**Kick-off: mobile collaborative MIG welding cell**

Small fabrication shops buy from our catalogue and can't find welders for their repeat work. We will offer them a mobile collaborative MIG welding cell: a six-axis arm with its torch on a perforated fixture cart. One person loads parts beside it and teaches it by hand.

**What it must do**
- Weld steel parts up to 800 x 600 mm and 200 mm high in one clamping, at 250 A and 60% duty.
- Carry 10 kg at the arm's flange, torch included. The flange is to ISO 9409-1-50-4-M6, so that customers can fit other tools.
- Take customers' 5/8 inch fixture tooling: 16 mm holes, 50.8 mm apart.
- Bear 6,700 N of fixtures and parts, spread over the table, when standing at its place. It is rolled unloaded.
- Hold its load when the power fails. Emergency stop on two channels, to ISO 10218-1.

**Where it works**
- Beside grinders, among spatter and dust: the arm to IP54.
- In a floor bay of 2.0 x 1.1 m with the arm parked, cords to wall and work aside. Table surface 800 to 1,050 mm high, for standing work.
- At most 350 kg, so that two people can move it over a level floor.
- One 240 V, 50 A outlet for welding and one 120 V outlet for the robot. The arm's supply is rated at 615 W.

**Business**
- 200 cells a year.
- Direct cost under $40,000.
- We are a small-series machine builder with our own machining and sheet-metal shops. Tooling for the whole cell may cost $100,000 at most, and three people assemble.

Please come back with a layout, the load on each joint, and an honest list of what remains to be tested.

The designer's answer:

## What the brief asks of arm and table

At full stretch the flange stands 612.7 + 571.55 + 167 = 1,351 mm from the shoulder axis. There, 10 kg weighs 10 x 9.81 x 1.35 = 132 N m. The arm's own weight raises this to an estimated 269 N m at the shoulder, 120 at the elbow and 37 at wrist 1.

The table takes 6,700 N. With a cell of about 300 kg on two diagonal feet, a levelling foot sees (6,700 + 2,940) / 2 = 4.8 kN.

The table also carries the welding current. The arm must therefore be isolated from both table and torch.

## Where everything stands

| Choice | Taken | Set aside, and why |
|---|---|---|
| Arm's place | rear left corner | Rear middle: even turned to be 210 mm deep, the base leaves 552 mm of the 762 mm top, and the part needs 600 |
| Wire feeder | on end, outside the left end | Under the top: 198 mm is free beside the power source, and the feeder needs about 300 |
| Joint housings | sand castings | Die castings: five dies at an assumed $40,000 each are twice the tooling budget |
| Arm links | drawn tube with turned ends | Cast links: two more patterns, and a new one for every change of length |
| Brake | pin that catches a star on the motor shaft | Electric disc brake: it must be pulled off against its full clamping force; the pin needs about 1 N |

The part lies 128 mm to the right of the base plate and 30 mm in from the table's rear edge. Its far corner is then 1,149 mm from the arm's axis. With the flange facing down and the wire tip 200 mm above the table, the arm reaches 1,213 mm, and the elbow is still bent by about 36 degrees. The price is a base plate that overhangs the table's end by 29 mm.

The power source stands low on the right and the control box on the left, under a rack for tools. The top is at 915 mm.

## Six joints from three sizes

Two large, one medium and three small joints share one layout. From the output inward come a crossed roller bearing, a 100:1 strain wave gear, a frameless motor, a brake, two encoders and a drive board. Motor and gear are bought; we make housing, shaft and flange.

| N m at the joint | Weight at 10 kg | Motor x 100 x 0.75 | Rated, lasting / peak | Brake slips at, friction 0.3 |
|---|---|---|---|---|
| Base | none, upright | 315 | 270 / 330 | 456 |
| Shoulder | 269 | 315 | 270 / 330 | 456 |
| Elbow | 120 | 142 | 125 / 150 | 206 |
| Wrists | 37 | 52 | 45 / 54 | 67 |

The brake's star sits between two friction linings. In the large joint a wave spring presses with 500 N: 2 x 0.3 x 500 N x 0.0152 m x 100 = 456 N m, or 608 N m at a friction of 0.4. It slips above that and so spares the gear. A spring lifts the pin and a solenoid pushes it clear, so a dead supply locks the arm.

In the base joint the 269 N m tilt the crossed roller bearing. At 105 mm across its rollers, that is a couple of 2.6 kN. The upper arm tube, 107.95 x 3.18 mm, sees 269,000 / 26,600 = 10 MPa. Its diameter serves stiffness.

## Joining modules so that they come apart

Ten couplings hold the arm together. Each has face teeth with 30 degree flanks, drawn together by two half clamps and two screws. One wide tooth allows one position only, so a replaced joint keeps its zero. A rubber band seals each clamp, with its lips pressed 0.4 mm into the shoulders. Lids close on foam squeezed from 3.18 to 2.15 mm.

## Keeping welding current out of the arm

A 9.5 mm laminate plate lies under the arm's base, and laminate bushes surround its bolts. The torch has its own isolator. The work lead is bolted under the top, which is nitrided but not painted. If current still strays into the arm, a relay round the arm cable ends the arc.

300 A at 60% duty is 232 A root mean square, or 2.4 A/mm² in the 95 mm² leads.

## A table that is stiff but can be rolled

The top is 15.88 mm thick. With all 6,700 N on its middle line, 6,700 x 682 / 4 over a net section modulus of 35,100 mm³ gives 33 MPa. A 25 mm top would add 61 kg and take the cell past 350 kg.

Half the load and half the top's weight, 3.9 kN over 1.05 m, give a long rail 510 N m and about 110 MPa at the holes near its middle. S235 bears that.

On its levelling feet the cart's wheels hang 1.2 mm clear of the floor.

## Materials and processes at 200 a year

| Pieces | Material | Process, and what it asks |
|---|---|---|
| Housings, elbow | aluminium A356 | sand cast; seats bored after casting |
| Output flanges, half clamps | aluminium 7075-T6 | turned or milled; the flanges' teeth are milled |
| Foot, tube ends, torch bracket and clamp | aluminium 6061-T6 | turned or milled |
| Link tubes | aluminium 6061-T6 | sawn and faced; a 0.25 mm bond gap takes up the bore's scatter |
| Motor shafts | 42CrMo4 | turned from pre-hardened bar; seats ground |
| Brake stars, tab washers | spring steel | cut from hardened strip |
| Lids; bands | PC-ABS; NBR | moulded, in three sizes each |
| Top | S355 | laser, drilled, reamed, nitrided |
| Frame, shelf, panels | S235 | laser, bent, powder-coated |
| Isolating plate and bushes | phenolic laminate | milled, turned |

Power source, feeder, torch, control box, pendant, force sensor and casters are bought.

## Wires through the middle, torch bundle outside

Supply and data run from board to board through a thin tube in each hollow motor shaft. The wires are gripped on both sides of every joint, so that the twist stays between the grips. The 28 mm torch bundle is too thick for that. It runs outside, through two swivelling eyes that open for a made-up bundle.

## Building and servicing it

1. Bolt casters and legs to the shelf, with the control box in before the rack; then add the rails, the top and the last panels.
2. Build each joint on the bench: motor and gear from the output end; brake, encoders and board from the lid end. Try the brake's slip torque before the encoders go on.
3. Ream tubes and ends together, bond and pin them.
4. Clamp the arm together from the foot outward, plug in the wires, close the lids.
5. Fit torch, bundle supports, jacket and welding gear.

For service, a lid gives access to the board and two clamp screws part a coupling. Two pinch screws free the torch.

## Check against the brief

| Target | Verdict |
|---|---|
| 800 x 600 x 200 mm part | met with the flange facing down and the pendant off the table: 64 mm to spare at the far corner, less up to 19 mm by which the wire tip stands off the last axis; other torch angles and the bundle's limits are to be tested |
| 250 A at 60% | met: 300 A |
| 10 kg, torch included | met at rest only with the load's centre at the flange: an estimated 269 of 270 N m at the shoulder and 120 of 125 at the elbow. Missed when the load is lifted briskly, which takes the force sensor past its 100 N. Missed too at full stretch with the centre 100 mm further out, which adds 10 N m to each and takes wrist 1 to 47 of 45; the peaks still cover that. The drives' lasting limits must rise to cover 279, 130 and 47 N m: the motors give 315, 142 and 52, and the gears bear a mean of 281, 140 and 64. The shoulder's gear then has 2 N m to spare, which 150 g more at the flange would use up, so the shoulder's load has to be measured with the stronger sensor fitted. Whether the joints stay cool enough is to be tested |
| ISO flange, 16 mm holes at 50.8 mm | met as drawn: four M6 on a 50 mm circle, a 63 mm spigot and a 6 mm dowel; the table's holes are reamed to 16 mm, 50.8 mm apart |
| 6,700 N on the table | to be tested; by calculation top and rails bear it |
| Holds without power | missed until buffer and later cut of the 48 V are worked out: the stretched flange can fall 35 mm before the pins of shoulder, elbow and wrist 1 have caught. The hold after that is to be tested; at a friction of 0.3 the brakes slip at about 1.7 times the weight, but wrist 1 at 67 / 47 = 1.4 times with the load's centre 100 mm further out |
| Two-channel stop, ISO 10218-1 | two channels provided; conformity to be tested |
| IP54 | to be tested |
| 2.0 x 1.1 m bay | met: 1.67 x about 0.9 m |
| Table height | met: 915 mm, within 800 to 1,050 mm |
| 350 kg | about 300 kg estimated; to be weighed |
| Outlets, 615 W | met: 42 A and 6 A; the arm's 8 A fuse passes 615 W for two seconds and 48 x 8 = 384 W without end |
| Tooling $100,000 | not costed; sand castings serve it, but five casting patterns and six moulds for lids and bands have to be priced before release |
| Cost $40,000 | not costed; three joint sizes and bought welding gear serve it. The parts list has to be priced and the labour added before release |
| 200 a year, three assemblers | not shown; the hours per cell have to be worked out and timed on the first one |
| Taught by hand | guide button and force sensor are drawn; to be tested with the stronger sensor |

Weak spots:
- Stretched out with 10 kg, the shoulder has nothing left of its lasting torque. Every acceleration draws on the peak. This stays open until the drives' lasting limits are raised.
- The force sensor behind the flange is rated at 100 N and 10 N m. 10 kg weighs 98 N, so lifting it briskly exceeds the rating. So does a load centred 100 mm beyond the flange: 98 N x 0.13 m = 12.8 N m. A stronger sensor must replace it; its rating has to be worked out with acceleration and the guiding hand, and it may need a larger housing.
- 270 N m at 120 degrees a second needs 565 / 0.75 = 754 W. The controller therefore slows such moves, so that the arm draws no more than its fuse passes: 615 W for two seconds, 384 W after that.
- The star has four spokes, so a joint can fall up to 0.9 degrees before the pin catches. That is 21 mm at the stretched flange from the shoulder alone. With elbow and wrist 1 it is 0.0157 x (1,351 + 739 + 167) = 35 mm, and brake slip adds to it. This can crush a finger under the torch, so the motors must first lift each joint to where a spoke rests on its pin: a buffer in the control box must keep the 48 V up for that when the mains fail, and at an emergency stop the safety board must wait for it, within a fixed time, before it cuts the 48 V. Buffer and time have to be worked out, and the fall that remains tested.
- The torch bundle allows far less turning than the joints do, and could be torn. Narrower joint limits for the controller have to be worked out with the bundle fitted, before release.

Open points, not yet in the model that follows:
- Buffer, later cut of the 48 V at an emergency stop, and force sensor: no release without them.
- Higher torque limits: no release without them either; the shoulder's load and the joints' heat have to be measured first.
- Narrower joint limits that spare the torch bundle: no release without them either.

design.py (build123d, millimetres) builds the pieces and their assembly, and ends with product, the parts list, where each made piece names the folder of its shop programs. Its other words: bodies: what moves as one, the first standing still; joins: how the copies of a body hold; joints: a tree, each at 0 in the pose drawn; stops: copies that meet at the end of a range; couples: gears, screws, belts and cables; followers: pushed along until they touch; springs: their two ends; cables: drawn only; order: each copy with the way it comes from, and how far; show: about six seconds of the product at work; carries: the load of its use; yearly: how many are made in a year; spec: the ratings, loads, sizes and flows of such a product; drives: what moves each axis; tools: tool points with their payload; harnesses: wires and cables with their ends, holds and runs, cut to length; tolerances: datums, sizes and fits that matter, by piece. Part 1 of 4:

FILE: design.py
"""Mobile collaborative MIG welding cell: a six-axis arm with its torch on a perforated fixture cart."""

import functools
from collections import defaultdict
from dataclasses import dataclass, replace
from math import asin, cos, pi, radians, sin, tan

from build123d import *


# ---- Arm: links and pose ----
SHOULDER_HEIGHT = 180.7
UPPER_ARM = 612.7
FOREARM = 571.55
WRIST_OFFSET = 174.15
WRIST_LENGTH = 119.85
FLANGE_LENGTH = 116.55
UPPER_ARM_OFFSET = 176
FOREARM_OFFSET = 39
BASE_ANGLE = 41  # the arm's plane, from +x
UPPER_ARM_ANGLE = 143.5  # these three are measured up from level
FOREARM_ANGLE = 15
WRIST_ANGLE = -2
RATIO = 100


@dataclass(frozen=True)
class Size:
    """One size of joint. z runs from the output toward the lid, x toward the side port; the two axes cross at the origin."""

    name: str
    r: float  # housing
    wall: float
    out: float  # origin to the output's coupling
    port: float  # origin to the side port's coupling
    rim_z: float  # middle of the sloping rim
    top: float  # top of the lid
    lid_edge: float
    flange_r: float  # coupling: V-flange, its neck, bore and land
    neck_r: float
    bore_r: float
    land: float
    band: float  # width of the band over a coupling
    clamp_screw: tuple  # thread, length, distance from the axis
    gear: int  # strain wave size; its casing and bolt circles are built to order
    gear_r: float
    pitch_r: float
    race_r: float
    roller: float
    gear_z: float  # underside of the crossed roller bearing
    race_w: float
    cup: float
    spline_w: float
    gear_screw: tuple  # thread, length, circle radius, count
    output_screw: tuple
    stator_r: float  # frameless motor
    gap_r: float
    stack: float
    end_turns: float
    bearing: tuple  # name, bore, outside, width
    circlip: tuple  # DIN 471: groove diameter, thickness, width
    clutch_n: float  # force on the brake star
    tube_r: float  # wire tube
    ring_r: float  # encoder rings
    post_r: float  # standoffs that carry plate, board and lid
    post_angles: tuple
    lid_post: float
    window: float  # cable window between port and lid room
    plugs: tuple  # room for the bus plug and the motor plug
    motor_peg: float  # from the mouth of the motor's socket to its locating peg, if it has one
    grams: tuple  # gear unit, stator, magnet ring
    motor_nm: tuple  # lasting and peak
    seal_r: float  # land of the grease seal on the motor shaft
    spoke: float  # root of a brake star's spoke
    bus_d: float  # the bus wires, gripped

    shell = property(lambda s: s.band / 2)  # coupling plane to the shoulder of the piece behind it
    port_r = property(lambda s: s.r - 1)
    room_r = property(lambda s: s.r - s.wall)
    seat_z = property(lambda s: s.gear_z + s.race_w + s.cup)  # the gear unit's seat in the housing
    stack_z = property(lambda s: s.seat_z + 2 + s.end_turns)
    web_under = property(lambda s: s.stack_z + s.stack + s.end_turns + 1)
    web_z = property(lambda s: s.web_under + s.bearing[3] + 2)
    journal_r = property(lambda s: s.bearing[1] / 2)
    bearing_r = property(lambda s: s.bearing[2] / 2)
    front_z = property(lambda s: s.gear_z + 1.5)
    spigot_r = property(lambda s: s.bearing_r + 3)
    yoke_r = property(lambda s: s.gap_r - 4)
    pin_r = property(lambda s: s.stator_r + 5)
    star_z = property(lambda s: s.web_z + PIN_STROKE)
    clutch_z = property(lambda s: s.star_z + STAR_T + LINING_T + TAB_WASHER_T)
    clip_z = property(lambda s: s.clutch_z + CLUTCH_SPRING[0] + TAB_WASHER_T - CLIP_PLAY)
    shaft_end = property(lambda s: s.plate_z - HEAD_T - RING_GAP)
    ring_z = property(lambda s: s.plate_z + PLATE_T + HEAD_T + RING_GAP)  # face of the output's encoder ring
    plate_z = property(lambda s: s.web_z + PLATE_POST)
    board_z = property(lambda s: s.plate_z + PLATE_T + BOARD_POST)
    board_r = property(lambda s: s.post_r + 4)
    lid_seat = property(lambda s: s.board_z + BOARD_T + s.lid_post + LID_WALL)
    window_z = property(lambda s: (s.stack_z + s.stack - 4, s.bore_r - 4))
    posts = property(lambda s: [polar(s.post_r, a) for a in s.post_angles])
    dowels = property(lambda s: circle_of(s.post_r, 2, PLATE_DOWEL_ANGLE))
    tube_seat_r = property(lambda s: s.tube_r + 0.25)


LARGE = Size("Large", r=75.5, wall=4, out=88, port=88, rim_z=55, top=97, lid_edge=13,
             flange_r=62, neck_r=58, bore_r=51, land=3, band=16, clamp_screw=(5, 20, 67),
             gear=32, gear_r=70, pitch_r=40, race_r=52.5, roller=6.5, gear_z=-77, race_w=16, cup=32, spline_w=14,
             gear_screw=(5, 50, 64.5, 12), output_screw=(6, 20, 41, 10),
             stator_r=50, gap_r=34, stack=28, end_turns=5, bearing=("6805", 25, 37, 7), circlip=(23.9, 1.2, 3), clutch_n=500, tube_r=8.5, ring_r=36,
             post_r=66, post_angles=(30, 90, 150, 210, 270, 330), lid_post=35, window=34, plugs=(10, 13), motor_peg=0, grams=(2700, 850, 210), motor_nm=(4.2, 11),
             seal_r=17.5, spoke=12, bus_d=3.3)
MEDIUM = Size("Medium", r=59, wall=3.5, out=70, port=70, rim_z=42, top=78, lid_edge=10,
              flange_r=47.5, neck_r=44, bore_r=38, land=2.5, band=14, clamp_screw=(4, 16, 52),
              gear=25, gear_r=54.5, pitch_r=32, race_r=40, roller=5, gear_z=-60, race_w=12, cup=25, spline_w=11,
              gear_screw=(4, 40, 50, 12), output_screw=(5, 16, 30, 8),
              stator_r=39, gap_r=27, stack=20, end_turns=4, bearing=("6804", 20, 32, 7), circlip=(19, 1.2, 2.6), clutch_n=270, tube_r=7.5, ring_r=26,
              post_r=50, post_angles=(40, 140, 220, 320), lid_post=20, window=30, plugs=(10, 12), motor_peg=0, grams=(1350, 400, 110), motor_nm=(1.9, 5),
              seal_r=15, spoke=11, bus_d=3)
SMALL = Size("Small", r=45, wall=3.5, out=64, port=WRIST_LENGTH - 64, rim_z=32, top=60, lid_edge=8,
             flange_r=35.5, neck_r=32.5, bore_r=27.5, land=2, band=11, clamp_screw=(3, 12, 39),
             gear=20, gear_r=41.5, pitch_r=25, race_r=30, roller=4, gear_z=-56, race_w=10, cup=20, spline_w=8,
             gear_screw=(3, 30, 37.5, 12), output_screw=(4, 12, 22, 8),
             stator_r=30, gap_r=19, stack=16, end_turns=2.5, bearing=("6803", 17, 26, 5), circlip=(16.2, 1, 2.3), clutch_n=100, tube_r=6, ring_r=15.5,
             post_r=36.5, post_angles=(60, 180, 300), lid_post=15, window=26, plugs=(8, 8), motor_peg=4.65, grams=(720, 190, 55), motor_nm=(0.7, 2),
             seal_r=12.5, spoke=9, bus_d=3)
SMALL_LONG = replace(SMALL, port=WRIST_OFFSET - FOREARM_OFFSET - SMALL.out)  # wrist 2 has a longer side port

# Couplings: face teeth and V-clamps
TEETH = 12  # pitches; one wide tooth beside one wide gap lets a coupling close in one position only
FLANK = 30
TOOTH_TIP = 0.9
TOOTH_ROOT = 1.1
CLAMP_GAP = 1
CLAMP_POCKET = {3: 6.35, 4: 7.938, 5: 9.525}  # width, by the screw
BAND_T = 2.5
BAND_LIP = 0.4  # each lip is drawn so far into the shoulder that it seals on
BAND_PROUD = 0.3
BAND_STRETCH = 0.7  # on the radius
# Lids
RIM_SLOPE = 20
LID_WALL = 2.2
LID_DRAFT = 1.5
LID_BEAD = (1.3, 3.5)  # proud of the housing, high
LID_POCKET = 7.5
GASKET_T = 3.18  # closed-cell foam, squeezed by a third
GASKET_GAP = 2.15
SEALING_WASHER_T = 0.5
PORT_BLEND = 3
# Brake, encoders and board
GLIDE_T = 2
STAR_T = 1.52
STAR_TEETH = 4
STAR_TIP = (0.8, 2.5, 30)  # land, length and angle of the flanks that meet the pin's head
STAR_SHORT = 2.3  # of the pin's axis
LINING_T = 0.7
CLUTCH_SPRING = (2, 5)  # fitted and free height
CLUTCH_W = 5
TAB_WASHER_T = 0.91
KEYWAY = (3.175, 1)  # wide, deep
WAVE_GAP = 0.6
CLIP_PLAY = 0.1
PIN_D = 5
PIN_SHANK = 16
PIN_HEAD = (11, 2)
PIN_NECK = 4
PIN_FOOT = 1
BUFFER = (5.5, 10, 7.5)  # bore, outside, length
BUFFER_SEAT = 8
PIN_STROKE = 2.5
PIN_POCKET = 26
SPRING = (4.5, 0.35, 14.5, 10)  # outside, wire, free length, active coils
SOLENOID = (11, 20)
ARMATURE = (2.25, 5, 12)  # radius, from, to
SOLENOID_HOLE = 6.2
BRAKE_ANGLE = 120
ENCODER_ANGLE = 242
BUS_ANGLE = 284
HEAD_T = 2.5
RING_GAP = 0.5
RING_HUB = (4, 5)  # wall, height
RING_SCREW_Z = 3.4
RING_SCREW_ANGLE = 165
RING_SHOULDER = 0.5
RING_SEAT = 3.8
TUBE_BEARING = (3, 4, 0.8)  # F6701 to F6703: section, width, flange
GRIP_Z = (-4, 1)  # where the board's grommet grips the bus
GRIP_SQUEEZE = 0.3
BUS_PEGS = (3.25, 3.75, 1.7)  # of a Nano-Fit socket: behind its mouth, beside its middle, hole
CLIP_REACH = 3  # from the encoder plate's edge to the bus in its clip
SHAFT_SEAL = (3.5, 4)  # section, width
RACE_SEAL = (2.5, 1.4)
PLATE_POST = 18
PLATE_T = 2.28
PLATE_DOWEL = (5, 30)
PLATE_DOWEL_SEAT = 9
PLATE_DOWEL_ANGLE = 100
PLATE_DOWEL_SLIP = 5.02
BOARD_POST = 10
BOARD_T = 1.6
WINDOW_CORNER = 7
PRESS = 0.022  # these four on the radius
BEARING_FIT = 0.003  # k5
SLIP = 0.025
BOND = 0.05

# Tubes: outside diameter, wall
UPPER_TUBE = (107.95, 3.18)
FOREARM_TUBE = (82.55, 2.5)
TUBE_END = 26  # coupling plane to the tube's end
TUBE_LAP = 28  # bonded spigot
TUBE_BOND = 0.25  # on the radius: takes up the scatter of a drawn tube's bore
TUBE_PINS = (120, 240)  # from the coupling's wide tooth; they clock each end in its tube and back up the bond
TUBE_PIN = (4, 8)
WRIST_END_TURN = 180  # wrist 1 looks the other way than the elbow
ELBOW_LEG = UPPER_ARM_OFFSET - FOREARM_OFFSET - MEDIUM.out
ELBOW_WALL = 4.5
UPPER_TUBE_LENGTH = UPPER_ARM - LARGE.port - MEDIUM.port - 2 * TUBE_END
FOREARM_TUBE_LENGTH = FOREARM - ELBOW_LEG - SMALL.port - 2 * TUBE_END

# Foot: four M8 on a 170 circle, two 8 mm dowels
FOOT_R = 95
FOOT_HEIGHT = SHOULDER_HEIGHT - LARGE.out
FOOT_CIRCLE_R = 85
FOOT_SEAT = 20
FOOT_CEILING = 58
FOOT_WEB = 8
FOOT_HOLLOW_R = 66
FOOT_LOBES = ((84, 24), (76, 46))  # radius, depth
FOOT_NOTCH = (16, 21)
ARM_CABLE_D = 11
TAIL_Z = 12.5  # the arm's cable, in the notch
TAIL_BEND = 25
FERRITE = (24, 33, 63)  # diameter; from and to, off the foot's axis
GLAND = (20, 42, 3)  # spigot, flange, its thickness
GLAND_NUT = (17, 8)
GLAND_SCREW_R = 15.5
GLAND_SEAL = (17, 1.5)  # O-ring
FOOT_SLOT = 13  # the second dowel's seat
FOOT_SMALL_HOLES = (26, 6, 90)  # round the gland: radius, count, first; the first takes the earth screw
EARTH_LUG_T = 0.8

# Tool flange: ISO 9409-1-50-4-M6
TOOL_LENGTH = FLANGE_LENGTH - SMALL.out
ISO_CIRCLE_R = 25
ISO_SPIGOT = (63, 6.5)
ISO_RECESS = (31.5, 6.2)
SENSOR_R = 30
SENSOR_Z = (14, 31)
SENSOR_OUTER_R = 23
SENSOR_INNER_R = 15
SENSOR_WELL = (16, 15)  # its leads leave from the floor of this, which leaves them length to twist
SENSOR_PILOT = (18, 3)  # centres the tool flange
SENSOR_DOWEL = (6, 12)
SENSOR_DOWELS = ((24, 30), (SENSOR_INNER_R, 0))  # radius and angle: they clock the sensor to its housing and the flange to the sensor
SENSOR_CUP = 39
SENSOR_GAP = 1
SENSOR_SEAL = (40, 44, 1.5)  # foam ring: radii, thickness
ISO_THREAD = 9
ISO_COUNTERSINK = 7
TOOL_SOCKET_Z = 24

# Torch and bracket: x toward the torch, z away from the flange
ISOLATOR_T = 1.5
ADAPTER_R = 35
ADAPTER_END = 17
ADAPTER_FLOOR = 2.5
SHOULDER_WASHER = (12.5, 1, 7.8)  # flange, its thickness, sleeve
BRACKET_T = 25.4
BRACKET_FOOT = 36
FINGER_GROOVES = [(19, 124, 6), (23, 111, 20), (16, 98, 6), (20, 85, 20), (13, 72, 6), (17, 59, 20)]
BRACKET = [(-38, ADAPTER_END), (38, ADAPTER_END), (38, 104, 12), (50, 133, 8), (66, 139), (66, 178, 3), (31, 178, 4), *FINGER_GROOVES, (15, BRACKET_FOOT, 7), (-38, BRACKET_FOOT, 2)]
BRACKET_SCREWS = [(-25, 0), (0, 0)]
BRACKET_DOWELS = [(-13, 0), (15, 0)]
TORCH_DOWEL = (4, 16)
DOWEL_SLIP = 4.02  # in the bracket; the dowels are pressed into adapter and clamp
BUTTON_SCREWS = (56, 92)
TORCH_X = 97
TORCH_SHANK = 25
TORCH_BEND = (235, 70, 47)  # where it starts, radius, angle
TORCH_CLAMP = (42, 116, 139, 179, 42)  # x from, x to, z from, z to, width
TORCH_CLAMP_SCREWS = [(58, 150), (50, 168)]
TORCH_CLAMP_DOWELS = [(48, 146), (60, 172)]  # from behind
TORCH_SLIT = 2
TORCH_EAR = (78, 30)  # behind the torch: x from, y to
TORCH_PINCH = [(21, 149), (21, 169)]
NOZZLE = (24, 76, 15.5)

# Bundle supports: place along the link, lean, length of the post, turn of the eye
BUNDLE_D = 28
UPPER_SUPPORT = (362, 14, 32, 110)
FOREARM_SUPPORT = (298, 15, 228, 125)
COLLAR_W = 19.05
COLLAR_T = 7
COLLAR_EAR = 9
COLLAR_BOSS = 16
LINER = (2, 30)
POST_D = 22.225
POST_THREAD = 16
POST_FLATS = (19, 13, 4.76)  # across, long, run-out
SWIVEL = (12, 13)  # the post's stub, on which the eye turns
SWIVEL_PLAY = 0.15
SWIVEL_GROOVE = (4, 3.4, 7)  # root radius, width, height
SWIVEL_PIN = (3, 18)
CLOTH_T = 2
CUFF_STRETCH = 0.9
ELBOW_HOOD_R = 66
HOOD_R = 57
HOOD_SLEEVES = (64, 78)
EYE = (36, 58, 19.05, 38)  # bore, across the ears, width, foot to centre
EYE_CAP = (20, 28)  # height of its ears and its crown
EYE_MOUTH = 8  # radius of the bell mouths
EYE_SCREWS = [(-23.5, 0), (23.5, 0)]
EYE_THREAD = 11

# ---- Cart ----
TOP = (1219.2, 762, 15.88)
TOP_Z = 915
GRID = 50.8
GRID_COUNT = (24, 15)
TOP_COUNTERSINK = 18.4
GRID_HOLE = 16  # reamed, for 5/8 inch fixture tooling
GRID_CHAMFER = 0.75
GRID_RELIEF = 18  # in the rails' flanges, under the top's holes
FRAME_X = 575
FRAME_Y = 346
UNDER_TOP = TOP_Z - TOP[2]
LEG_W = 76
LEG_T = 4.76
LEG_Z = 85
LEG_HOLES = (28, 58)  # from the leg's corner
RAIL_SCREW_Z = (852, 820)
SHEET_T = 3.04
PANEL_T = 1.9
INNER_X = FRAME_X - LEG_T
INNER_Y = FRAME_Y - LEG_T
CORNER_GAP = 7
RAIL = (98, 50)  # web, flange
TOP_SCREW_IN = 30  # from the rail's web
LONG_RAIL_SCREWS = (-457.2, 0, 457.2)
END_RAIL_SCREWS = (-127, 76.2)
SHELF_Z = 210
SHELF_FLANGE = 54
SHELF_SCREW_Z = 180
RACK_Z = 656
RACK_FLANGE = 28
RACK_SCREW_Z = 638
RACK_Y = 320
DIVIDER_X = 13
DIVIDER_Y = 312
DIVIDER_FLANGE = 60
DIVIDER_FOOT = 30
DIVIDER_SCREW_IN = 18
DIVIDER_SCREWS = (-220, 220)
UPPER_DIVIDER = (620, 798, 885, 33)  # z from, z of its ears, z to, flange
UPPER_DIVIDER_SCREWS = [(33, 814), (33, 836)]
END_PANEL = (330, 275, 485)  # half width, z from, z to
END_PANEL_SCREW_Z = 380
PEG_HOLE = 10
FOOT_BLOCK = (56, 19.05)
FOOT_IN = 34  # levelling foot, from the leg's faces
FOOT_LIFT = 41
BEAM = (101.6, 50.8, 3.18, 640)  # caster beam
BEAM_SCREWS = [(0, y) for y in (-280, -120, 120, 280)]
NUT_ACCESS = 22  # in shelf and beam, in line with each nut
CASTER_X = 368
CASTER_Y = 255
CASTER_HOLES = (70, 84)
CASTER_HEIGHT = 155
WHEEL = (125, 36)
CASTER_TRAIL = 35
HANDLE_SCREWS = (-140, 140)
HANDLE_Z = 866
BASE_AT = (-10.5 * GRID, 5 * GRID)
BASE_PLATE = (210, 254, 15.88)
BASE_CHAMFER = 1.5
ISOLATING_T = 9.53
BUSH = (15.94, 37, 30, 3)  # shank, its length, flange, its thickness
HEAVY_WASHER_T = 6
BASE_Z = TOP_Z + ISOLATING_T + BASE_PLATE[2]
FEEDER_PLATE = (-215, 45, 160, 880, 6.35)  # y from, y to, z from, z to, thickness
FEEDER_PLATE_SCREWS = (HANDLE_SCREWS[0], 0)
FEEDER_FEET = [(y, z) for y in (-190, 20) for z in (600, 770)]
BEZEL_SCREWS = [(-140, -210), (-302, 28)]
FEEDER_CASE_SCREWS = [(-52, 580), (-52, 828), (-248, 580), (-300, 828)]
FEEDER_INLETS = [(-95, -110), (-135, -110), (-58, -225)]  # weld stud, control socket, gas
GUN_SOCKET = (-138, -280)
SPOOL = (305, 100)
SPOOL_BACK = 26  # arm to the inner hoop
SPOOL_AT = (-837, GUN_SOCKET[1] + SPOOL_BACK + SPOOL[1] / 2, 345)  # the wire rises straight from the middle of the coil into the feeder
SPOOL_ARM = (320, 470, 55)  # z from, z to, flange
SPOOL_ARM_HOLES = [(105 + 36 * k, 447 - 18 * k) for k in range(4)]  # along its sloping edge
SPOOL_ARM_SCREWS = [(SPOOL_AT[1] + 36, z) for z in (345, 445)]
CONTROL_BOX = (424, 254, 285, 115)  # wide, deep, high, feet
CONTROL_BOX_AT = (-264, -173)
CONTROL_BOX_SCREWS = [(x, y) for x in (-164, 154) for y in (-85, 85)]  # up into its feet
WELDER = (290, 610, 425)
WELDER_AT = (222, -300)  # middle of its front
WELDER_SOCKETS = [(-108, 265), (-115, 175), (-115, 90)]  # feeder control, robot interface, weld lead
WORK_STUD = (60, 90)  # on the back
EARTH_AT = (-150, 300)  # on the shelf
SUPPLY_GLAND = (-70, 270)
TIE_MOUNTS = (-405, -54, 149)
TIE_MOUNT_Z = 820
WORK_LUG_AT = (3 * GRID, 4.5 * GRID)  # under the top, between four holes
WORK_LUG = (26, 4, 30, 48)  # palm: wide, thick; barrel: from the screw, long
SENSE_SOCKET = (-277, -200)
WELD_LEAD_D = 18
FEEDER_CABLE_D = 13
P_CLAMP = (20, 2.5, 2, 9)  # wide, wall with its lining, tab, from the loop to the screw
DIVIDER_CLAMPS = (-37.5, -277, 470)  # their screws: x in the front flange, y in the web, height
RACK_CLAMPS = ((-380, -540), (55.5, 145))  # their screws: x; y for the weld lead and for the feeder's cable
SHELF_CLAMP = (-520, 180)
COUPLER_CLAMP_Y = 186  # on the rack's end
ROUND_PLUG = (28, 64, 10)  # M23: diameter, length, thread
RELAY = (70, 30, 70)
RELAY_WINDOW = (32, 30)  # passes the M23 coupler; its height
RELAY_AT = (-262, 20)
RELAY_SCREWS = [(-25, 0), (25, 0)]
ISOLATING_PAD = (18, 2)  # under each foot of the control box
SLEEVED_HOLE = 8.4  # in the shelf, for the shoulder washers of its screws
CONTROL_BOX_GLANDS = [(-95, -60), (-55, -60), (95, -60), (185, -60), (75, 70)]  # arm, pendant, welder interface, mains, stray current relay
PENDANT = (300, 231, 50)
PENDANT_AT = (367, -226, -3)

CLEAR = {2: 2.4, 3: 3.4, 4: 4.5, 5: 5.5, 6: 6.6, 8: 9, 12: 13}
CAP_HEAD = {2: 3.8, 3: 5.5, 4: 7, 5: 8.5, 6: 10, 8: 13, 12: 18}
PITCH = {2: 0.4, 3: 0.5, 4: 0.7, 5: 0.8, 6: 1, 8: 1.25, 12: 1.75, 16: 2}
KEY = {2: 1.5, 3: 2.5, 4: 3, 5: 4, 6: 5, 8: 6, 12: 10}
ADD, CUT = Mode.ADD, Mode.SUBTRACT


# ---- Features ----
def polar(r, angle):
    return r * cos(radians(angle)), r * sin(radians(angle))


def circle_of(r, count, first=0):
    return [polar(r, first + 360 * k / count) for k in range(count)]


def corners(w, h, x=0, y=0):
    return [(x - w / 2, y - h / 2), (x + w / 2, y - h / 2), (x + w / 2, y + h / 2), (x - w / 2, y + h / 2)]


def oblong(x0, x1, y0, y1, r=0):
    return [(x0, y0, r), (x1, y0, r), (x1, y1, r), (x0, y1, r)]


def turned_by(points, angle):
    c, s = polar(1, angle)
    return [(p[0] * c - p[1] * s, p[0] * s + p[1] * c, *p[2:]) for p in points]


def grid_of(nx, ny, x=0, y=0, pitch=GRID):
    return [(x + (i - (nx - 1) / 2) * pitch, y + (j - (ny - 1) / 2) * pitch) for j in range(ny) for i in range(nx)]


def outline(points):
    """A face from its corners (x, y) or (x, y, radius)."""
    if sum(a[0] * b[1] - a[1] * b[0] for a, b in zip(points, points[1:] + points[:1])) < 0:
        points = points[::-1]
    face = Face(Wire.make_polygon([p[:2] for p in points]))
    for x, y, r in (p for p in points if len(p) > 2 and p[2]):
        face = face.fillet_2d(r, [face.vertices().sort_by_distance((x, y, 0))[0]])
    return face


def spin(profile, on=Plane.XY, mode=ADD):
    """Revolves a profile of (radius, z) about the plane's z."""
    revolve(on.location * Plane.XZ.location * outline(profile), Axis(on.origin, on.z_dir), mode=mode)


def pad(points, z0, z1, on=Plane.XY, mode=ADD):
    """Extrudes an outline from z0 to z1 of the plane."""
    extrude(on.offset(z0).location * outline(points), z1 - z0, on.z_dir, mode=mode)


def rounds(d, z0, z1, at=((0, 0),), on=Plane.XY, mode=ADD):
    with BuildSketch(on.offset(z0)) as sketch:
        with Locations(*at):
            Circle(d / 2)
    extrude(sketch.sketch, z1 - z0, on.z_dir, mode=mode)


def holes(d, z0, z1, at=((0, 0),), on=Plane.XY):
    rounds(d, z0, z1, at, on, CUT)


def hexagon(across):
    return circle_of(across / 2 / cos(radians(30)), 6)


def angle_section(a, b, t):
    """Sheet bent once, at a radius of its thickness: legs along +x and +y from the outer corner."""
    return [(0, 0, 2 * t), (a, 0), (a, t), (t, t, t), (t, b), (0, b)]


def channel_section(x0, x1, depth, t):
    """Sheet bent twice: the web's outside on y = 0, the flanges toward -y."""
    return [(x0, -depth), (x0 + t, -depth), (x0 + t, -t, t), (x1 - t, -t, t), (x1 - t, -depth), (x1, -depth), (x1, 0, 2 * t), (x0, 0, 2 * t)]


# ---- Couplings ----
def flank_z(s, r):
    return s.land + (s.flange_r - r) * tan(radians(FLANK))


def v_flange(s):
    """The coupling's profile from the tips of its teeth to the neck; the piece lies toward +z."""
    return [(s.bore_r, -TOOTH_TIP), (s.flange_r, -TOOTH_TIP), (s.flange_r, s.land), (s.neck_r, flank_z(s, s.neck_r))]


def tooth_gap(s, inset, past=2, halves=1):
    """A gap between two face teeth, so many half pitches wide, that ends on +x; its sides are moved in by inset."""
    r0, r1 = s.bore_r - past, s.flange_r + past
    return turned_by([(r0, inset), (r1, inset)], -halves * 180 / TEETH) + [(r1, -inset), (r0, -inset)]


def plain_gaps():
    """Where the gaps of half a pitch end. The wide gap ends on +x, and the wide tooth begins there."""
    return [360 * k / TEETH for k in range(2, TEETH - 1)]


def face_teeth(s, on=Plane.XY):
    for halves, past, angles in ((1, 2, plain_gaps()), (3, 8, [0])):
        sections = [Wire.make_polygon([(x, y, z) for x, y in tooth_gap(s, z * tan(radians(FLANK)), past, halves)]) for z in (-TOOTH_ROOT, TOOTH_ROOT)]
        gap = Solid.make_loft(sections, ruled=True)
        add([on.location * Rot(0, 0, a) * gap for a in angles], mode=CUT)


def clamp_profile(s):
    half, inner, groove, outer = s.shell - 0.5, s.neck_r + 0.5, s.flange_r + 0.4, s.r + BAND_PROUD - BAND_T
    side = [(outer, half), (inner, half), (inner, flank_z(s, inner)), (groove, flank_z(s, groove))]
    return side + [(r, -z) for r, z in side[::-1]]


def clamp_pocket(s):
    m, _, x = s.clamp_screw
    r = CLAMP_POCKET[m] / 2
    return oblong(x - CAP_HEAD[m] / 2 - 0.3, s.r + 6, -r, r, r - 0.02)


def make_half_clamp(s):
    """Two of these draw a pair of V-flanges together. One end has a pocket for the screw's head, the other is tapped."""
    m, length, x = s.clamp_screw
    with BuildPart() as part:
        spin(clamp_profile(s))
        split(bisect_by=Plane.ZX.offset(CLAMP_GAP / 2))
        holes(CLEAR[m], 0, s.r, [(0, x)], Plane.ZX)
        pad(clamp_pocket(s), -s.r, -length / 2, Plane.XZ, CUT)
        holes(m, 0, length / 2 + m, [(0, -x)], Plane.ZX)
    return part.part


def make_band(s):
    """Rubber band as moulded. It is stretched over a clamp, and a lip on each edge seals on the shoulder beside it; where that one turns, the lip is greased."""
    outer = s.r + BAND_PROUD - BAND_STRETCH
    inner, half, lip = outer - BAND_T, s.shell - 0.2, s.shell + BAND_LIP
    side = [(outer, half, 0.6), (inner + 1.7, half), (inner + 1.2, lip), (inner + 0.5, lip), (inner, half - 0.3)]
    with BuildPart() as part:
        spin(side + [(r, -z, *more) for r, z, *more in side[::-1]])
    return part.part


# ---- Housings and lids ----
def port_plane(s):
    return Plane((s.port, 0, 0), x_dir=(0, 0, 1), z_dir=(-1, 0, 0))


def rim_plane(s):
    return Plane(Pos(0, 0, s.rim_z) * Rot(0, -RIM_SLOPE, 0))


@functools.cache
def housing_skin(s, stock=0):
    """The cast tee: barrel and side port, blended. Stock lengthens its three ends."""
    with BuildPart() as part:
        rounds(2 * s.r, s.shell - s.out - stock, s.top, on=Plane.XY.rotated((0, 0, 180)))
        rounds(2 * s.port_r, s.shell - stock, s.port, on=port_plane(s))
        fillet([e for e in part.edges() if e.geom_type not in (GeomType.LINE, GeomType.CIRCLE)], PORT_BLEND)
        split(bisect_by=rim_plane(s).offset(stock), keep=Keep.BOTTOM)
    return part.part


def housing_bores(s):
    """From the output end: rebate of the glide ring, gear seat, stator seat, room for the windings, bearing seat."""
    mouth, rebate = s.shell - s.out, s.shell - s.out + GLIDE_T - 0.3
    stack_top, lip = s.stack_z + s.stack, s.web_z - 2 + WAVE_GAP
    return [(s.r - 2, mouth), (s.r - 2, rebate), (s.gear_r + 0.5, rebate), (s.gear_r, rebate + 0.5), (s.gear_r, s.seat_z),
            (s.stator_r + 0.5, s.seat_z), (s.stator_r, s.seat_z + 0.5), (s.stator_r, stack_top), (s.stator_r - 1.5, stack_top), (s.stator_r - 1.5, s.web_under),
            (s.bearing_r + 0.5, s.web_under), (s.bearing_r + SLIP, s.web_under + 0.5), (s.bearing_r + SLIP, lip), (s.bearing_r - 2, lip), (s.bearing_r - 2, s.web_z)]


def gear_screw_circle(s):
    return circle_of(*s.gear_screw[2:], 180 / s.gear_screw[3])


def window_outline(s):
    return oblong(*s.window_z, -s.window / 2, s.window / 2, WINDOW_CORNER)


def make_housing(s):
    m, port = s.gear_screw[0], port_plane(s)
    with BuildPart() as part:
        add(housing_skin(s))
        spin(v_flange(s) + [(s.neck_r, s.shell), (s.bore_r, s.shell)], port)
        face_teeth(s, port)
        holes(2 * s.bore_r, 0, s.port - s.r - 0.5, on=port)
        spin([(0, s.shell - s.out), *housing_bores(s), (s.room_r, s.web_z), (s.room_r, s.top), (0, s.top)], mode=CUT)
        pad(window_outline(s), 0, s.port - s.stator_r + 4, port, CUT)
        holes(m, s.seat_z, s.seat_z + 2.5 * m, gear_screw_circle(s))
        holes(3, s.web_z - 7, s.web_z, s.posts)
        holes(PIN_D, s.web_z - PIN_POCKET, s.web_z, [polar(s.pin_r, BRAKE_ANGLE)])
        holes(BUFFER[1], s.web_z - BUFFER_SEAT, s.web_z, [polar(s.pin_r, BRAKE_ANGLE)])
        holes(PLATE_DOWEL[0], s.web_z - PLATE_DOWEL_SEAT, s.web_z, s.dowels)
    return part.part


def lid_dome(s, inset, mode=ADD):
    """The lid's drafted, crowned cup, or the room inside it."""
    low, top, r = s.rim_z - 0.5 * s.r, s.top - inset, s.r + 0.5 - inset
    narrow = r - (top - low) * tan(radians(LID_DRAFT))
    spin([(0, low), (r, low), (narrow, top - 1.5, s.lid_edge - inset), (s.r / 2, top, 2 * s.r), (0, top)], mode=mode)


def lid_pockets(s, grow):
    """Scalloped screw recesses, open to the side."""
    z0, z1 = s.lid_seat - grow, s.top + 1
    sections = []
    for z in (z0, z1):
        w = LID_POCKET / 2 + grow + (z - z0) * tan(radians(3))
        nose = Edge.make_three_point_arc((s.post_r, w, z), (s.post_r - w, 0, z), (s.post_r, -w, z))
        sides = Wire.make_polygon([(s.post_r, -w, z), (s.r + 3, -w, z), (s.r + 3, w, z), (s.post_r, w, z)], close=False)
        sections.append(Wire([nose, *sides.edges()]))
    pocket = Solid.make_loft(sections, ruled=True)
    return [Rot(0, 0, a) * pocket for a in s.post_angles]


@functools.cache
def lid_room(s):
    with BuildPart() as part:
        lid_dome(s, LID_WALL)
        add(lid_pockets(s, LID_WALL), mode=CUT)
    return part.part


def make_lid(s):
    seat, (proud, high) = rim_plane(s).offset(GASKET_GAP), LID_BEAD
    lean = s.r / 2 * tan(radians(LID_DRAFT))
    with BuildPart() as part:
        spin([(0, s.rim_z - s.r / 2), (s.r + proud + lean, s.rim_z - s.r / 2), (s.r + proud - lean, s.rim_z + s.r / 2), (0, s.rim_z + s.r / 2)])
        split(bisect_by=seat.offset(high), keep=Keep.BOTTOM)
        lid_dome(s, 0)
        split(bisect_by=seat)
        add(lid_room(s), mode=CUT)
        add(lid_pockets(s, 0), mode=CUT)
        holes(CLEAR[3], s.lid_seat - LID_WALL, s.lid_seat, s.posts)
    return part.part


def gasket_radii(s):
    return s.r, s.room_r


def make_lid_gasket(s):
    outer, inner = gasket_radii(s)
    with BuildPart() as part:
        with BuildSketch():
            Ellipse(outer / cos(radians(RIM_SLOPE)), outer)
            Ellipse(inner / cos(radians(RIM_SLOPE)), inner, mode=CUT)
        extrude(amount=GASKET_T)
    return part.part


def make_ring(r0, r1, height):
    with BuildPart() as part:
        spin(oblong(r0, r1, 0, height))
    return part.part


def glide_radii(s):
    return s.neck_r + 0.5, s.r - 2.15


def make_glide_ring(s):
    """PTFE ring behind the band's lip: it narrows the running gap between housing and output to a labyrinth."""
    return make_ring(*glide_radii(s), GLIDE_T)


# ---- Drive train ----
def output_flange_profile(s):
    face, floor = s.gear_z + s.out, s.front_z + s.out
    end, spigot = floor + s.bearing[3], s.spigot_r - SLIP
    return v_flange(s) + [(s.neck_r, face), (spigot, face), (spigot, end - 0.5), (spigot - 0.5, end), (s.bearing_r + 0.5, end), (s.bearing_r, end - 0.5),
                          (s.bearing_r, floor), (s.bearing_r - 1.5, floor), (s.bearing_r - 1.5, floor - 0.7), (s.tube_seat_r, floor - 0.7),
                          (s.tube_seat_r, 3.5), (s.tube_seat_r + 0.3, 3), (s.bore_r, 3)]


def make_output_flange(s):
    with BuildPart() as part:
        spin(output_flange_profile(s))
        face_teeth(s)
        holes(CLEAR[s.output_screw[0]], 0, s.gear_z + s.out, circle_of(*s.output_screw[2:]))
    return part.part


def wire_tube_profile(s):
    start, end, bore, r, seat, step = 2 - s.out, s.board_z - 2, s.tube_r - 1, s.tube_r - 0.005, s.tube_seat_r + PRESS, s.front_z - 0.7
    return [(bore, start), (s.tube_r + 1.5, start), (s.tube_r + 1.5, start + 1), (seat, start + 1), (seat, step), (r, step + 0.5), (r, end - 0.3), (r - 0.3, end), (bore, end)]


def make_wire_tube(s):
    """Pressed into the output flange, it keeps the wires off the motor shaft. Its far end runs in a bearing in the encoder plate (g6) and carries the ring."""
    with BuildPart() as part:
        spin(wire_tube_profile(s))
    return part.part


def clip_groove(s):
    return s.circlip[0] / 2, s.clip_z, s.clip_z + s.circlip[1] + CLIP_PLAY


def shaft_seats(s):
    """The ground seats, as (radius, from, to): front bearing, cam, grease seal, rear bearing with the brake, encoder ring."""
    j, ring_z = s.journal_r + BEARING_FIT, s.shaft_end - RING_SEAT
    return [(j, s.front_z, s.front_z + s.bearing[3]), (s.journal_r + 2 + PRESS, s.seat_z - s.spline_w - 1.5, s.seat_z - 1), (s.seal_r, s.seat_z - 1, s.stack_z - 0.7),
            (j, s.web_under, ring_z), (s.journal_r - RING_SHOULDER - 0.01, ring_z, s.shaft_end)]


def motor_shaft_profile(s):
    (j, start, front), (cam, cam_z, _), (land, land_z, collar), _, (ring, ring_z, end) = shaft_seats(s)
    yoke, top = s.yoke_r - BOND, s.stack_z + s.stack
    return [(s.tube_r + 0.5, start), (j - 0.5, start), (j, start + 0.5), (j, front), (j + 1.3, front), (j + 1.3, cam_z), (cam, cam_z + 1.5), (cam, land_z),
            (land - 0.5, land_z), (land, land_z + 1), (land, collar), (yoke + 1.5, collar), (yoke + 1.5, s.stack_z), (yoke, s.stack_z), (yoke, top - 0.5), (yoke - 0.5, top),
            (j + 1.3, top), (j + 1.3, s.web_under), (j, s.web_under), (j, ring_z - 0.3), (j - 0.15, ring_z), (ring, ring_z), (ring, end - 0.4), (ring - 0.4, end), (s.tube_r + 0.5, end)]


def keyway_outline(s):
    """Seen along x; it takes the tabs of the brake's washers and the encoder ring's screw."""
    half = KEYWAY[0] / 2
    return oblong(-half, half, s.star_z - 0.5, s.shaft_end + 3, half - 0.02)


def make_motor_shaft(s):
    root, z0, z1 = clip_groove(s)
    with BuildPart() as part:
        spin(motor_shaft_profile(s))
        spin(oblong(root, root + 1, z0, z1), mode=CUT)
        pad(keyway_outline(s), -s.journal_r - 1, KEYWAY[1] - s.journal_r, Plane.YZ, CUT)
    return part.part


def raceway(s):
    reach, z = s.roller * 0.72, s.gear_z + s.race_w / 2
    return [(s.race_r - reach, z), (s.race_r, z - reach), (s.race_r + reach, z), (s.race_r, z + reach)]


def gear_screw_seat(s):
    return s.seat_z + 2 * s.gear_screw[0] - s.gear_screw[1]


def make_outer_race(s):
    m = s.gear_screw[0]
    with BuildPart() as part:
        spin(oblong(s.race_r + 0.4, s.gear_r - SLIP, s.gear_z + 0.5, s.gear_z + s.race_w))
        spin(raceway(s), mode=CUT)
        holes(2 * (s.race_r + RACE_SEAL[0]), s.gear_z, s.gear_z + 0.5 + RACE_SEAL[1])
        holes(CLEAR[m], s.gear_z, s.seat_z, gear_screw_circle(s))
        holes(CAP_HEAD[m] + 0.7, s.gear_z, gear_screw_seat(s), gear_screw_circle(s))
    return part.part


def make_inner_race(s):
    top = s.gear_z + s.race_w
    with BuildPart() as part:
        spin([(s.spigot_r + 0.5, s.gear_z), (s.race_r - 0.4, s.gear_z), (s.race_r - 0.4, top), (s.spigot_r, top), (s.spigot_r, s.gear_z + 0.5)])
        spin(raceway(s), mode=CUT)
        holes(s.output_screw[0], s.gear_z, top - 1, circle_of(*s.output_screw[2:]))
    return part.part


def make_rollers(s):
    """The crossed rollers in their cage; they go round with the output"""
    count, z = 24, s.gear_z + s.race_w / 2
    with BuildPart() as part:
        spin(oblong(s.race_r - 0.25, s.race_r + 0.25, z - 1, z + 1))
        with Locations(*[Rot(0, 0, 360 * (k + 0.5) / count) * Pos(s.race_r, 0, z) * Rot(0, 45 if k % 2 else -45, 0) for k in range(count)]):
            Cylinder(s.roller / 2, s.roller - 0.3)
    return part.part


def make_circular_spline(s):
    z0, z1, r = s.gear_z + s.race_w, s.seat_z - s.spline_w, s.gear_r - SLIP
    with BuildPart() as part:
        spin([(s.race_r + 2, z0), (r, z0), (r, s.seat_z - 0.6), (r - 0.6, s.seat_z), (s.pitch_r + 0.5, s.seat_z), (s.pitch_r + 0.5, z1), (s.race_r + 2, z1)])
        holes(CLEAR[s.gear_screw[0]], z0, s.seat_z, gear_screw_circle(s))
    return part.part


def make_gear_cover(s):
    """Shuts the gear's grease off from motor, brake and encoders, and carries the shaft seal."""
    bore, z, r = s.seal_r + SHAFT_SEAL[0], s.seat_z, s.pitch_r + 0.5
    top = z - 0.5 + SHAFT_SEAL[1]
    with BuildPart() as part:
        spin([(bore, z - 0.5), (bore + 1.5, z - 0.5), (bore + 1.5, z), (r + 3, z), (r + 3, z + 1), (bore + 1.5, z + 1), (bore + 1.5, top), (bore, top)])
    return part.part


def make_lip_seal(shaft_r, section, z, width):
    """Its lip is drawn 0.25 into what it runs on."""
    lip, back, outer, top = shaft_r - 0.25, shaft_r + 0.3, shaft_r + section, z + width
    with BuildPart() as part:
        spin([(back, z), (outer, z), (outer, top), (back, top), (lip, z + 0.6 * width), (lip, z + 0.4 * width)])
    return part.part


def make_shaft_seal(s):
    return make_lip_seal(s.seal_r, SHAFT_SEAL[0], s.seat_z - 0.5, SHAFT_SEAL[1])


def make_output_seal(s):
    """Between the rings of the crossed roller bearing: grease stays in, grinding dust out."""
    return make_lip_seal(s.race_r - 0.4, RACE_SEAL[0] + 0.4, s.gear_z + 0.5, RACE_SEAL[1])


def make_flexspline(s):
    z0, z1, top, r = s.gear_z + s.race_w, s.seat_z - s.spline_w, s.seat_z - 0.5, s.pitch_r
    with BuildPart() as part:
        spin([(s.spigot_r, z0), (r - 4, z0), (r - 4, z0 + 1.2), (r, z0 + 1.2), (r, z1), (r + 0.4, z1), (r + 0.4, top), (r - 0.6, top),
              (r - 0.6, z0 + 1.8), (r - 4, z0 + 1.8), (r - 4, z0 + 3), (s.spigot_r, z0 + 3)])
    return part.part


def make_wave_generator(s):
    z0, z1, bore, r = s.seat_z - s.spline_w, s.seat_z, s.journal_r + 2, s.pitch_r - 0.7
    with BuildPart() as part:
        spin([(bore, z0), (r, z0), (r, z1 - 1), (bore + 0.5, z1 - 1), (bore, z1 - 1.5)])
        for z in (z0, z1 - 2):
            spin(oblong(r - 4.5, r - 1.2, z, z + 1), mode=CUT)
    return part.part


def make_stator(s):
    """Eighteen-slot stack with potted end turns."""
    z0, z1, bore = s.stack_z, s.stack_z + s.stack, s.gap_r + 0.25
    with BuildPart() as part:
        spin([(bore, z0), (s.stator_r - BOND, z0), (s.stator_r - BOND, z1 - 0.5), (s.stator_r - 0.55, z1), (bore, z1)])
        with Locations((0, 0, (z0 + z1) / 2)), PolarLocations(bore, 18):
            Box(2, 1.6, s.stack, mode=CUT)
        spin(oblong(bore + 1.2, s.stator_r - 2.5, z0 - s.end_turns, z1 + s.end_turns, 1))
    return part.part


def make_magnet_ring(s):
    """Sixteen poles on a steel yoke."""
    z0, z1, r = s.stack_z, s.stack_z + s.stack, s.gap_r - 0.25
    with BuildPart() as part:
        spin([(s.yoke_r + 0.5, z0), (r, z0), (r, z1), (s.yoke_r, z1), (s.yoke_r, z0 + 0.5)])
        with Locations((0, 0, (z0 + z1) / 2)), PolarLocations(r, 16):
            Box(3, 0.8, s.stack, mode=CUT)
    return part.part


def make_bearing_ring(s, outer):
    """Sealed on both sides (2RS): the front one keeps the gear's grease out of the gap round the wire tube."""
    depth, w = (s.bearing_r - s.journal_r) * 0.32, s.bearing[3]
    edge, way, back = (s.bearing_r, -0.3, s.journal_r + depth + 0.05) if outer else (s.journal_r, 0.3, s.journal_r + depth)
    with BuildPart() as part:
        spin([(back, 0), (edge + way, 0), (edge, 0.3), (edge, w - 0.3), (edge + way, w), (back, w)])
    return part.part


# ---- Brake ----
def brake_collar_profile(s):
    j, top = s.journal_r, PIN_STROKE - LINING_T
    return [(j + BOND, -2), (j + 1.4, -2), (j + 1.4, 0.6), (j + CLUTCH_W, 0.6), (j + CLUTCH_W, top), (j + BOND, top)]


def make_brake_collar(s):
    """Carries the lining under the star wheel."""
    with BuildPart() as part:
        spin(brake_collar_profile(s))
    return part.part


def make_brake_lining(s):
    return make_ring(s.journal_r + 0.15, s.journal_r + CLUTCH_W, LINING_T)


def star_outline(s):
    """Light, tapered spokes. The pin's head meets a flat flank of the tip, not its corner."""
    (land, long, angle), tip, hub = STAR_TIP, s.pin_r - STAR_SHORT, s.journal_r + CLUTCH_W + 1.5
    side = [(tip, land / 2), (tip - long, land / 2 + long * tan(radians(angle))), (hub, s.spoke / 2, 4)]
    spoke = [(x, -y, *r) for x, y, *r in side[::-1]] + side + [(*polar(hub + 1.5, 180 / STAR_TEETH), 8)]
    return [p for k in range(STAR_TEETH) for p in turned_by(spoke, BRAKE_ANGLE + 360 * (k + 0.5) / STAR_TEETH)]


def make_brake_star(s):
    with BuildPart() as part:
        pad(star_outline(s), 0, STAR_T)
        holes(2 * s.journal_r + 0.3, 0, STAR_T)
    return part.part


def tab_washer_sizes(s):
    """Radii of bore and rim; half width of the tab, and the radius at which it ends."""
    return s.journal_r + 0.1, s.journal_r + CLUTCH_W, KEYWAY[0] / 2 - 0.1, s.journal_r - KEYWAY[1] + 0.1


def make_tab_washer(s):
    """Keyed to the shaft on each side of the wave spring, so that neither spring nor circlip is dragged when the star slips."""
    bore, rim, half, tab = tab_washer_sizes(s)
    with BuildPart() as part:
        spin(oblong(bore, rim, 0, TAB_WASHER_T))
        pad(oblong(-bore - 1, -tab, -half, half), 0, TAB_WASHER_T)
    return part.part


def make_clutch_spring(s):
    return make_ring(s.journal_r + 0.15, s.journal_r + CLUTCH_W, CLUTCH_SPRING[0])


def make_snap_ring(s):
    groove, t, width = s.circlip
    with BuildPart() as part:
        spin(oblong(groove / 2, groove / 2 + width, 0, t))
        pad(oblong(0, groove, -1.5, 1.5), 0, t, mode=CUT)
    return part.part


def brake_pin_profile():
    r, neck, foot, (head, high) = PIN_D / 2 - 0.04, PIN_NECK / 2, PIN_FOOT - PIN_SHANK, PIN_HEAD
    return [(0, -PIN_SHANK), (r - 0.3, -PIN_SHANK), (r, 0.3 - PIN_SHANK), (r, foot), (neck, foot + 1), (neck, -BUFFER_SEAT - 1), (r, -BUFFER_SEAT), (r, 0),
            (head / 2, 0), (head / 2, high - 0.1), (head / 2 - 0.1, high), (0, high)]


def make_brake_pin():
    """Struck by the star, it rocks on its foot into the buffer: the head gives 1 mm, and the blow stays under 700 N."""
    with BuildPart() as part:
        spin(brake_pin_profile())
    return part.part


def make_pin_buffer():
    """Pressed in and warm, it swells inward and upward: its bore leaves the pin free, and its top stays below the face that the head rests on."""
    bore, outside, length = BUFFER
    return make_ring(bore / 2, outside / 2 + 0.05, length)


def make_brake_spring():
    """Light where the solenoid begins its stroke, so that a hot coil still frees the brake."""
    return make_ring(SPRING[0] / 2 - SPRING[1], SPRING[0] / 2, PIN_POCKET - PIN_SHANK)


def make_solenoid():
    (d, high), (r, low, top) = SOLENOID, ARMATURE
    with BuildPart() as part:
        spin([(1.55, -6.5), (3, -6.5), (3, 0), (d / 2, 0), (d / 2, high), (0, high), (0, top + PIN_STROKE), (r + 0.05, top + PIN_STROKE), (r + 0.05, low), (1.55, low)])
    return part.part


def make_plunger():
    with BuildPart() as part:
        spin(oblong(0, *ARMATURE))
        rounds(3, PIN_HEAD[1] - PLATE_POST - PLATE_T, ARMATURE[1])
    return part.part


# ---- Encoders and board ----
def make_encoder_ring(s, bore_r, nose=0):
    """Its face is z = 0; the hub has a set screw toward -x. The output's ring stands with a nose on its bearing, which sets the air gap."""
    wall, high = RING_HUB
    with BuildPart() as part:
        spin([(bore_r, 0), (s.ring_r, 0), (s.ring_r, 1.8), (bore_r + wall, 1.8), (bore_r + wall, high), (bore_r, high)])
        if nose:
            spin(oblong(bore_r, bore_r + 0.9, -nose, 0))
        else:
            holes(2 * s.journal_r + 0.2, RING_SEAT, high)
        holes(2, -bore_r - wall, 0, [(0, RING_SCREW_Z)], Plane.YZ)
    return part.part

def make_motor_ring(s):
    return make_encoder_ring(s, s.journal_r - RING_SHOULDER)


def make_output_ring(s):
    return make_encoder_ring(s, s.tube_r, HEAD_T + RING_GAP - TUBE_BEARING[2])


def make_tube_bearing(s, outer):
    """Thin flanged ball bearing; the flange bears on z = 0."""
    section, width, flange = TUBE_BEARING
    r, middle, low = s.tube_r + section, s.tube_r + 1, flange - width
    with BuildPart() as part:
        spin([(middle + 0.05, low), (r - 0.2, low), (r, low + 0.2), (r, 0), (r + 0.75, 0), (r + 0.75, flange), (middle + 0.05, flange)] if outer else oblong(s.tube_r, middle, low, flange))
    return part.part


def head_screws(s):
    return turned_by([(s.ring_r + 4.5, y) for y in (-6.5, 6.5)], ENCODER_ANGLE)


def make_read_head(hole):
    """x = 0 is the edge of the magnetic ring."""
    with BuildPart() as part:
        pad(oblong(-4, 8, -9, 9, 1), 0, HEAD_T)
        holes(hole, 0, HEAD_T, [(4.5, -6.5), (4.5, 6.5)])
    return part.part


def wire_notches(s):
    """Ways past plate and board, as (angle, inner radius, half width): motor and bus wires, encoder leads."""
    return [(0, s.room_r - 12, 14), (ENCODER_ANGLE, s.ring_r + 12, 10)]


def board_notches(s):
    return wire_notches(s) + [(BRAKE_ANGLE, s.pin_r - 6.5, 6.5)]


def board_sockets(s):
    """The side-entry sockets of a drive board: middle of the mouth, and the way that it looks."""
    edge, heads = wire_notches(s)[0][1], wire_notches(s)[1][1] - 1.2
    motor_head, output_head = turned_by([(heads, -5.6), (heads, 4)], ENCODER_ANGLE)
    return {"J1": (*polar(s.board_r / 2, BUS_ANGLE), BUS_ANGLE - 180), "J2": (edge - s.plugs[0], -7, 0), "J3": (edge - s.plugs[1], 7.5, 0),
            "J5": (*motor_head, ENCODER_ANGLE), "J6": (*output_head, ENCODER_ANGLE)}


def brake_socket(s):
    return polar(s.pin_r, BRAKE_ANGLE - 25)


def notched_disc(s, notches, thickness):
    rounds(2 * s.board_r, 0, thickness)
    for angle, inner, half in notches:
        pad(turned_by(oblong(inner, s.r + 5, -half, half, 3), angle), 0, thickness, mode=CUT)


def clip_place(s):
    """Where the bus comes up from the side port, beside the edge of the plate's notch."""
    return Pos(s.room_r - 6, CLIP_REACH - wire_notches(s)[0][2], s.plate_z + PLATE_T / 2)


def make_bus_clip(s):
    """Its jaws are pushed over the plate's edge, and the bus snaps into its eye."""
    half = PLATE_T / 2
    with BuildPart() as part:
        pad(oblong(-2, 2, -CLIP_REACH - 3, 0), -half - 1, half + 1)
        rounds(s.bus_d + 2, -half - 1, half + 1)
        holes(s.bus_d, -half - 1, half + 1)
        pad(oblong(-0.5, 0.5, 0, s.bus_d), -half - 1, half + 1, mode=CUT)
        pad(oblong(-2, 2, -CLIP_REACH - 3, -CLIP_REACH), PRESS - half, half - PRESS, mode=CUT)
    return part.part


def tube_bearing_seat(s):
    return 2 * (s.tube_r + TUBE_BEARING[0]) - 0.015  # N7


def plate_slot(s):
    half = PLATE_DOWEL_SLIP / 2
    return turned_by(oblong(s.post_r - half - 0.5, s.board_r + half, -half, half, 2), PLATE_DOWEL_ANGLE + 180)


def make_encoder_plate(s):
    """Two dowels in the housing, one in a reamed hole and one in a slot, set it on the joint's axis; the standoffs only hold it down."""
    with BuildPart() as part:
        notched_disc(s, wire_notches(s), PLATE_T)
        holes(PLATE_DOWEL_SLIP, 0, PLATE_T, s.dowels[:1])
        pad(plate_slot(s), 0, PLATE_T, mode=CUT)
        holes(tube_bearing_seat(s), 0, PLATE_T)
        holes(CLEAR[3], 0, PLATE_T, s.posts)
        holes(CLEAR[2], 0, PLATE_T, head_screws(s))
        holes(SOLENOID_HOLE, 0, PLATE_T, [polar(s.pin_r, BRAKE_ANGLE)])
    return part.part


def make_drive_board(s):
    sockets, (back, beside, peg) = board_sockets(s), BUS_PEGS
    with BuildPart() as part:
        notched_disc(s, board_notches(s), BOARD_T)
        holes(2 * s.tube_r + 2, 0, BOARD_T)
        holes(3.2, 0, BOARD_T, s.posts)
        for x, y, angle in (sockets["J1"], sockets["J2"]):
            holes(peg, 0, BOARD_T, [(x + u, y + v) for u, v in turned_by([(-back, -beside), (-back, beside)], angle)])
        if s.motor_peg:
            holes(3, 0, BOARD_T, [(sockets["J3"][0] - s.motor_peg, sockets["J3"][1])])
    return part.part


def make_standoff(length):
    """M3, male and female."""
    with BuildPart() as part:
        pad(hexagon(5.5), 0, length)
        rounds(3, -6, 0)
        holes(3, length - 7, length)
    return part.part


def make_grommet(s):
    bore, r = s.tube_r - 1.7, s.tube_r - 0.8
    with BuildPart() as part:
        spin([(bore, -1.2, 0.8), (s.tube_r, -1.2), (s.tube_r, 0), (r, 0), (r, 4), (bore, 4)])
    return part.part


def make_bus_grommet(s):
    """Slit grommet in the board's middle: the board's hole squeezes it onto the bus, so that the joint's twist ends here and not in the plug."""
    hole, nose, bore = s.tube_r + 1, s.tube_r - 1.6, (s.bus_d - GRIP_SQUEEZE) / 2
    with BuildPart() as part:
        spin([(bore, GRIP_Z[0]), (nose, GRIP_Z[0]), (nose, -1), (hole + 1, -1), (hole + 1, 0), (hole, 0), (hole, BOARD_T), (hole + 1, BOARD_T), (hole + 1, BOARD_T + 0.8),
              (bore + 1.2, BOARD_T + 0.8), (bore, GRIP_Z[1])])
    return part.part


# ---- Foot, tubes and elbow ----
def foot_profile():
    s = LARGE
    flange = [(r, FOOT_HEIGHT - z) for r, z in v_flange(s)[::-1]]
    shoulder, floor = FOOT_HEIGHT - s.shell, FOOT_CEILING + FOOT_WEB
    return [(FOOT_HOLLOW_R, 0), (FOOT_R - 0.5, 0), (FOOT_R, 0.5), (FOOT_R, 15, 20), (s.r, shoulder - 7, 30), (s.r, shoulder), (s.neck_r, shoulder), *flange,
            (s.bore_r, floor), (GLAND[0] / 2, floor), (GLAND[0] / 2, FOOT_CEILING + 1.5), (GLAND[0] / 2 + 0.5, FOOT_CEILING), (FOOT_HOLLOW_R, FOOT_CEILING)]


def foot_bolts():
    return circle_of(FOOT_CIRCLE_R, 4, 45)


def foot_dowels():
    return circle_of(FOOT_CIRCLE_R, 2, 90)


def foot_slot():
    return oblong(-4.01, 4.01, -FOOT_CIRCLE_R - FOOT_SLOT / 2, FOOT_SLOT / 2 - FOOT_CIRCLE_R, 3.9)


def foot_scallops():
    vee = [(FOOT_CIRCLE_R - 12, 0, 8.5), (FOOT_R + 12, -34), (FOOT_R + 12, 34)]
    return [turned_by(vee, 45 + 90 * k) for k in range(4)]


def foot_lobes(r):
    """Bays of the hollow, between the bosses of bolts and dowels."""
    wide = [(44, -26, 8), (r - 9, -32, 9), (r + 2, 0, 40), (r - 9, 32, 9), (44, 26, 8)]
    narrow = oblong(48, r, -10, 10, 9)
    return [turned_by(wide, a) for a in (0, 180)] + [turned_by(narrow, a) for a in (70, 110, 250, 290)]


def gland_screws():
    return circle_of(GLAND_SCREW_R, 3)


def make_foot():
    with BuildPart() as part:
        spin(foot_profile())
        face_teeth(LARGE, Plane((0, 0, FOOT_HEIGHT), x_dir=(1, 0, 0), z_dir=(0, 0, -1)))
        for scallop in foot_scallops():
            pad(scallop, FOOT_SEAT, FOOT_HEIGHT, mode=CUT)
        for r, depth in FOOT_LOBES:
            for lobe in foot_lobes(r):
                pad(lobe, 0, depth, mode=CUT)
        pad(oblong(-FOOT_R - 1, -FOOT_HOLLOW_R, -FOOT_NOTCH[0] / 2, FOOT_NOTCH[0] / 2), 0, FOOT_NOTCH[1], mode=CUT)
        holes(8.5, 0, FOOT_SEAT, foot_bolts())
        holes(8, 0, 10, foot_dowels()[:1])
        pad(foot_slot(), 0, 10, mode=CUT)
        earth, *others = circle_of(*FOOT_SMALL_HOLES)
        holes(4, FOOT_CEILING, FOOT_CEILING + FOOT_WEB, [earth, *gland_screws()])
        holes(3.3, FOOT_CEILING, FOOT_CEILING + 4, others)
    return part.part


def make_cable_gland():
    """Its flange is screwed up against z = 0, so it is tight with the elbow facing the notch; an O-ring seals its plain spigot."""
    (spigot, flange, t), (across, high), cord, middle = GLAND, GLAND_NUT, GLAND_SEAL[1], FOOT_WEB / 2
    with BuildPart() as part:
        spin([(0, -t), (flange / 2, -t, 0.5), (flange / 2, 0), (spigot / 2 - 0.05, 0), (spigot / 2 - 0.05, FOOT_WEB), (0, FOOT_WEB)])
        spin(oblong(spigot / 2 - 0.8 * cord, spigot, middle - 0.7 * cord, middle + 0.7 * cord), mode=CUT)
        pad(turned_by(hexagon(across), 30), -t - high, -t)
        holes(CLEAR[4], -t, 0, gland_screws())
    return part.part
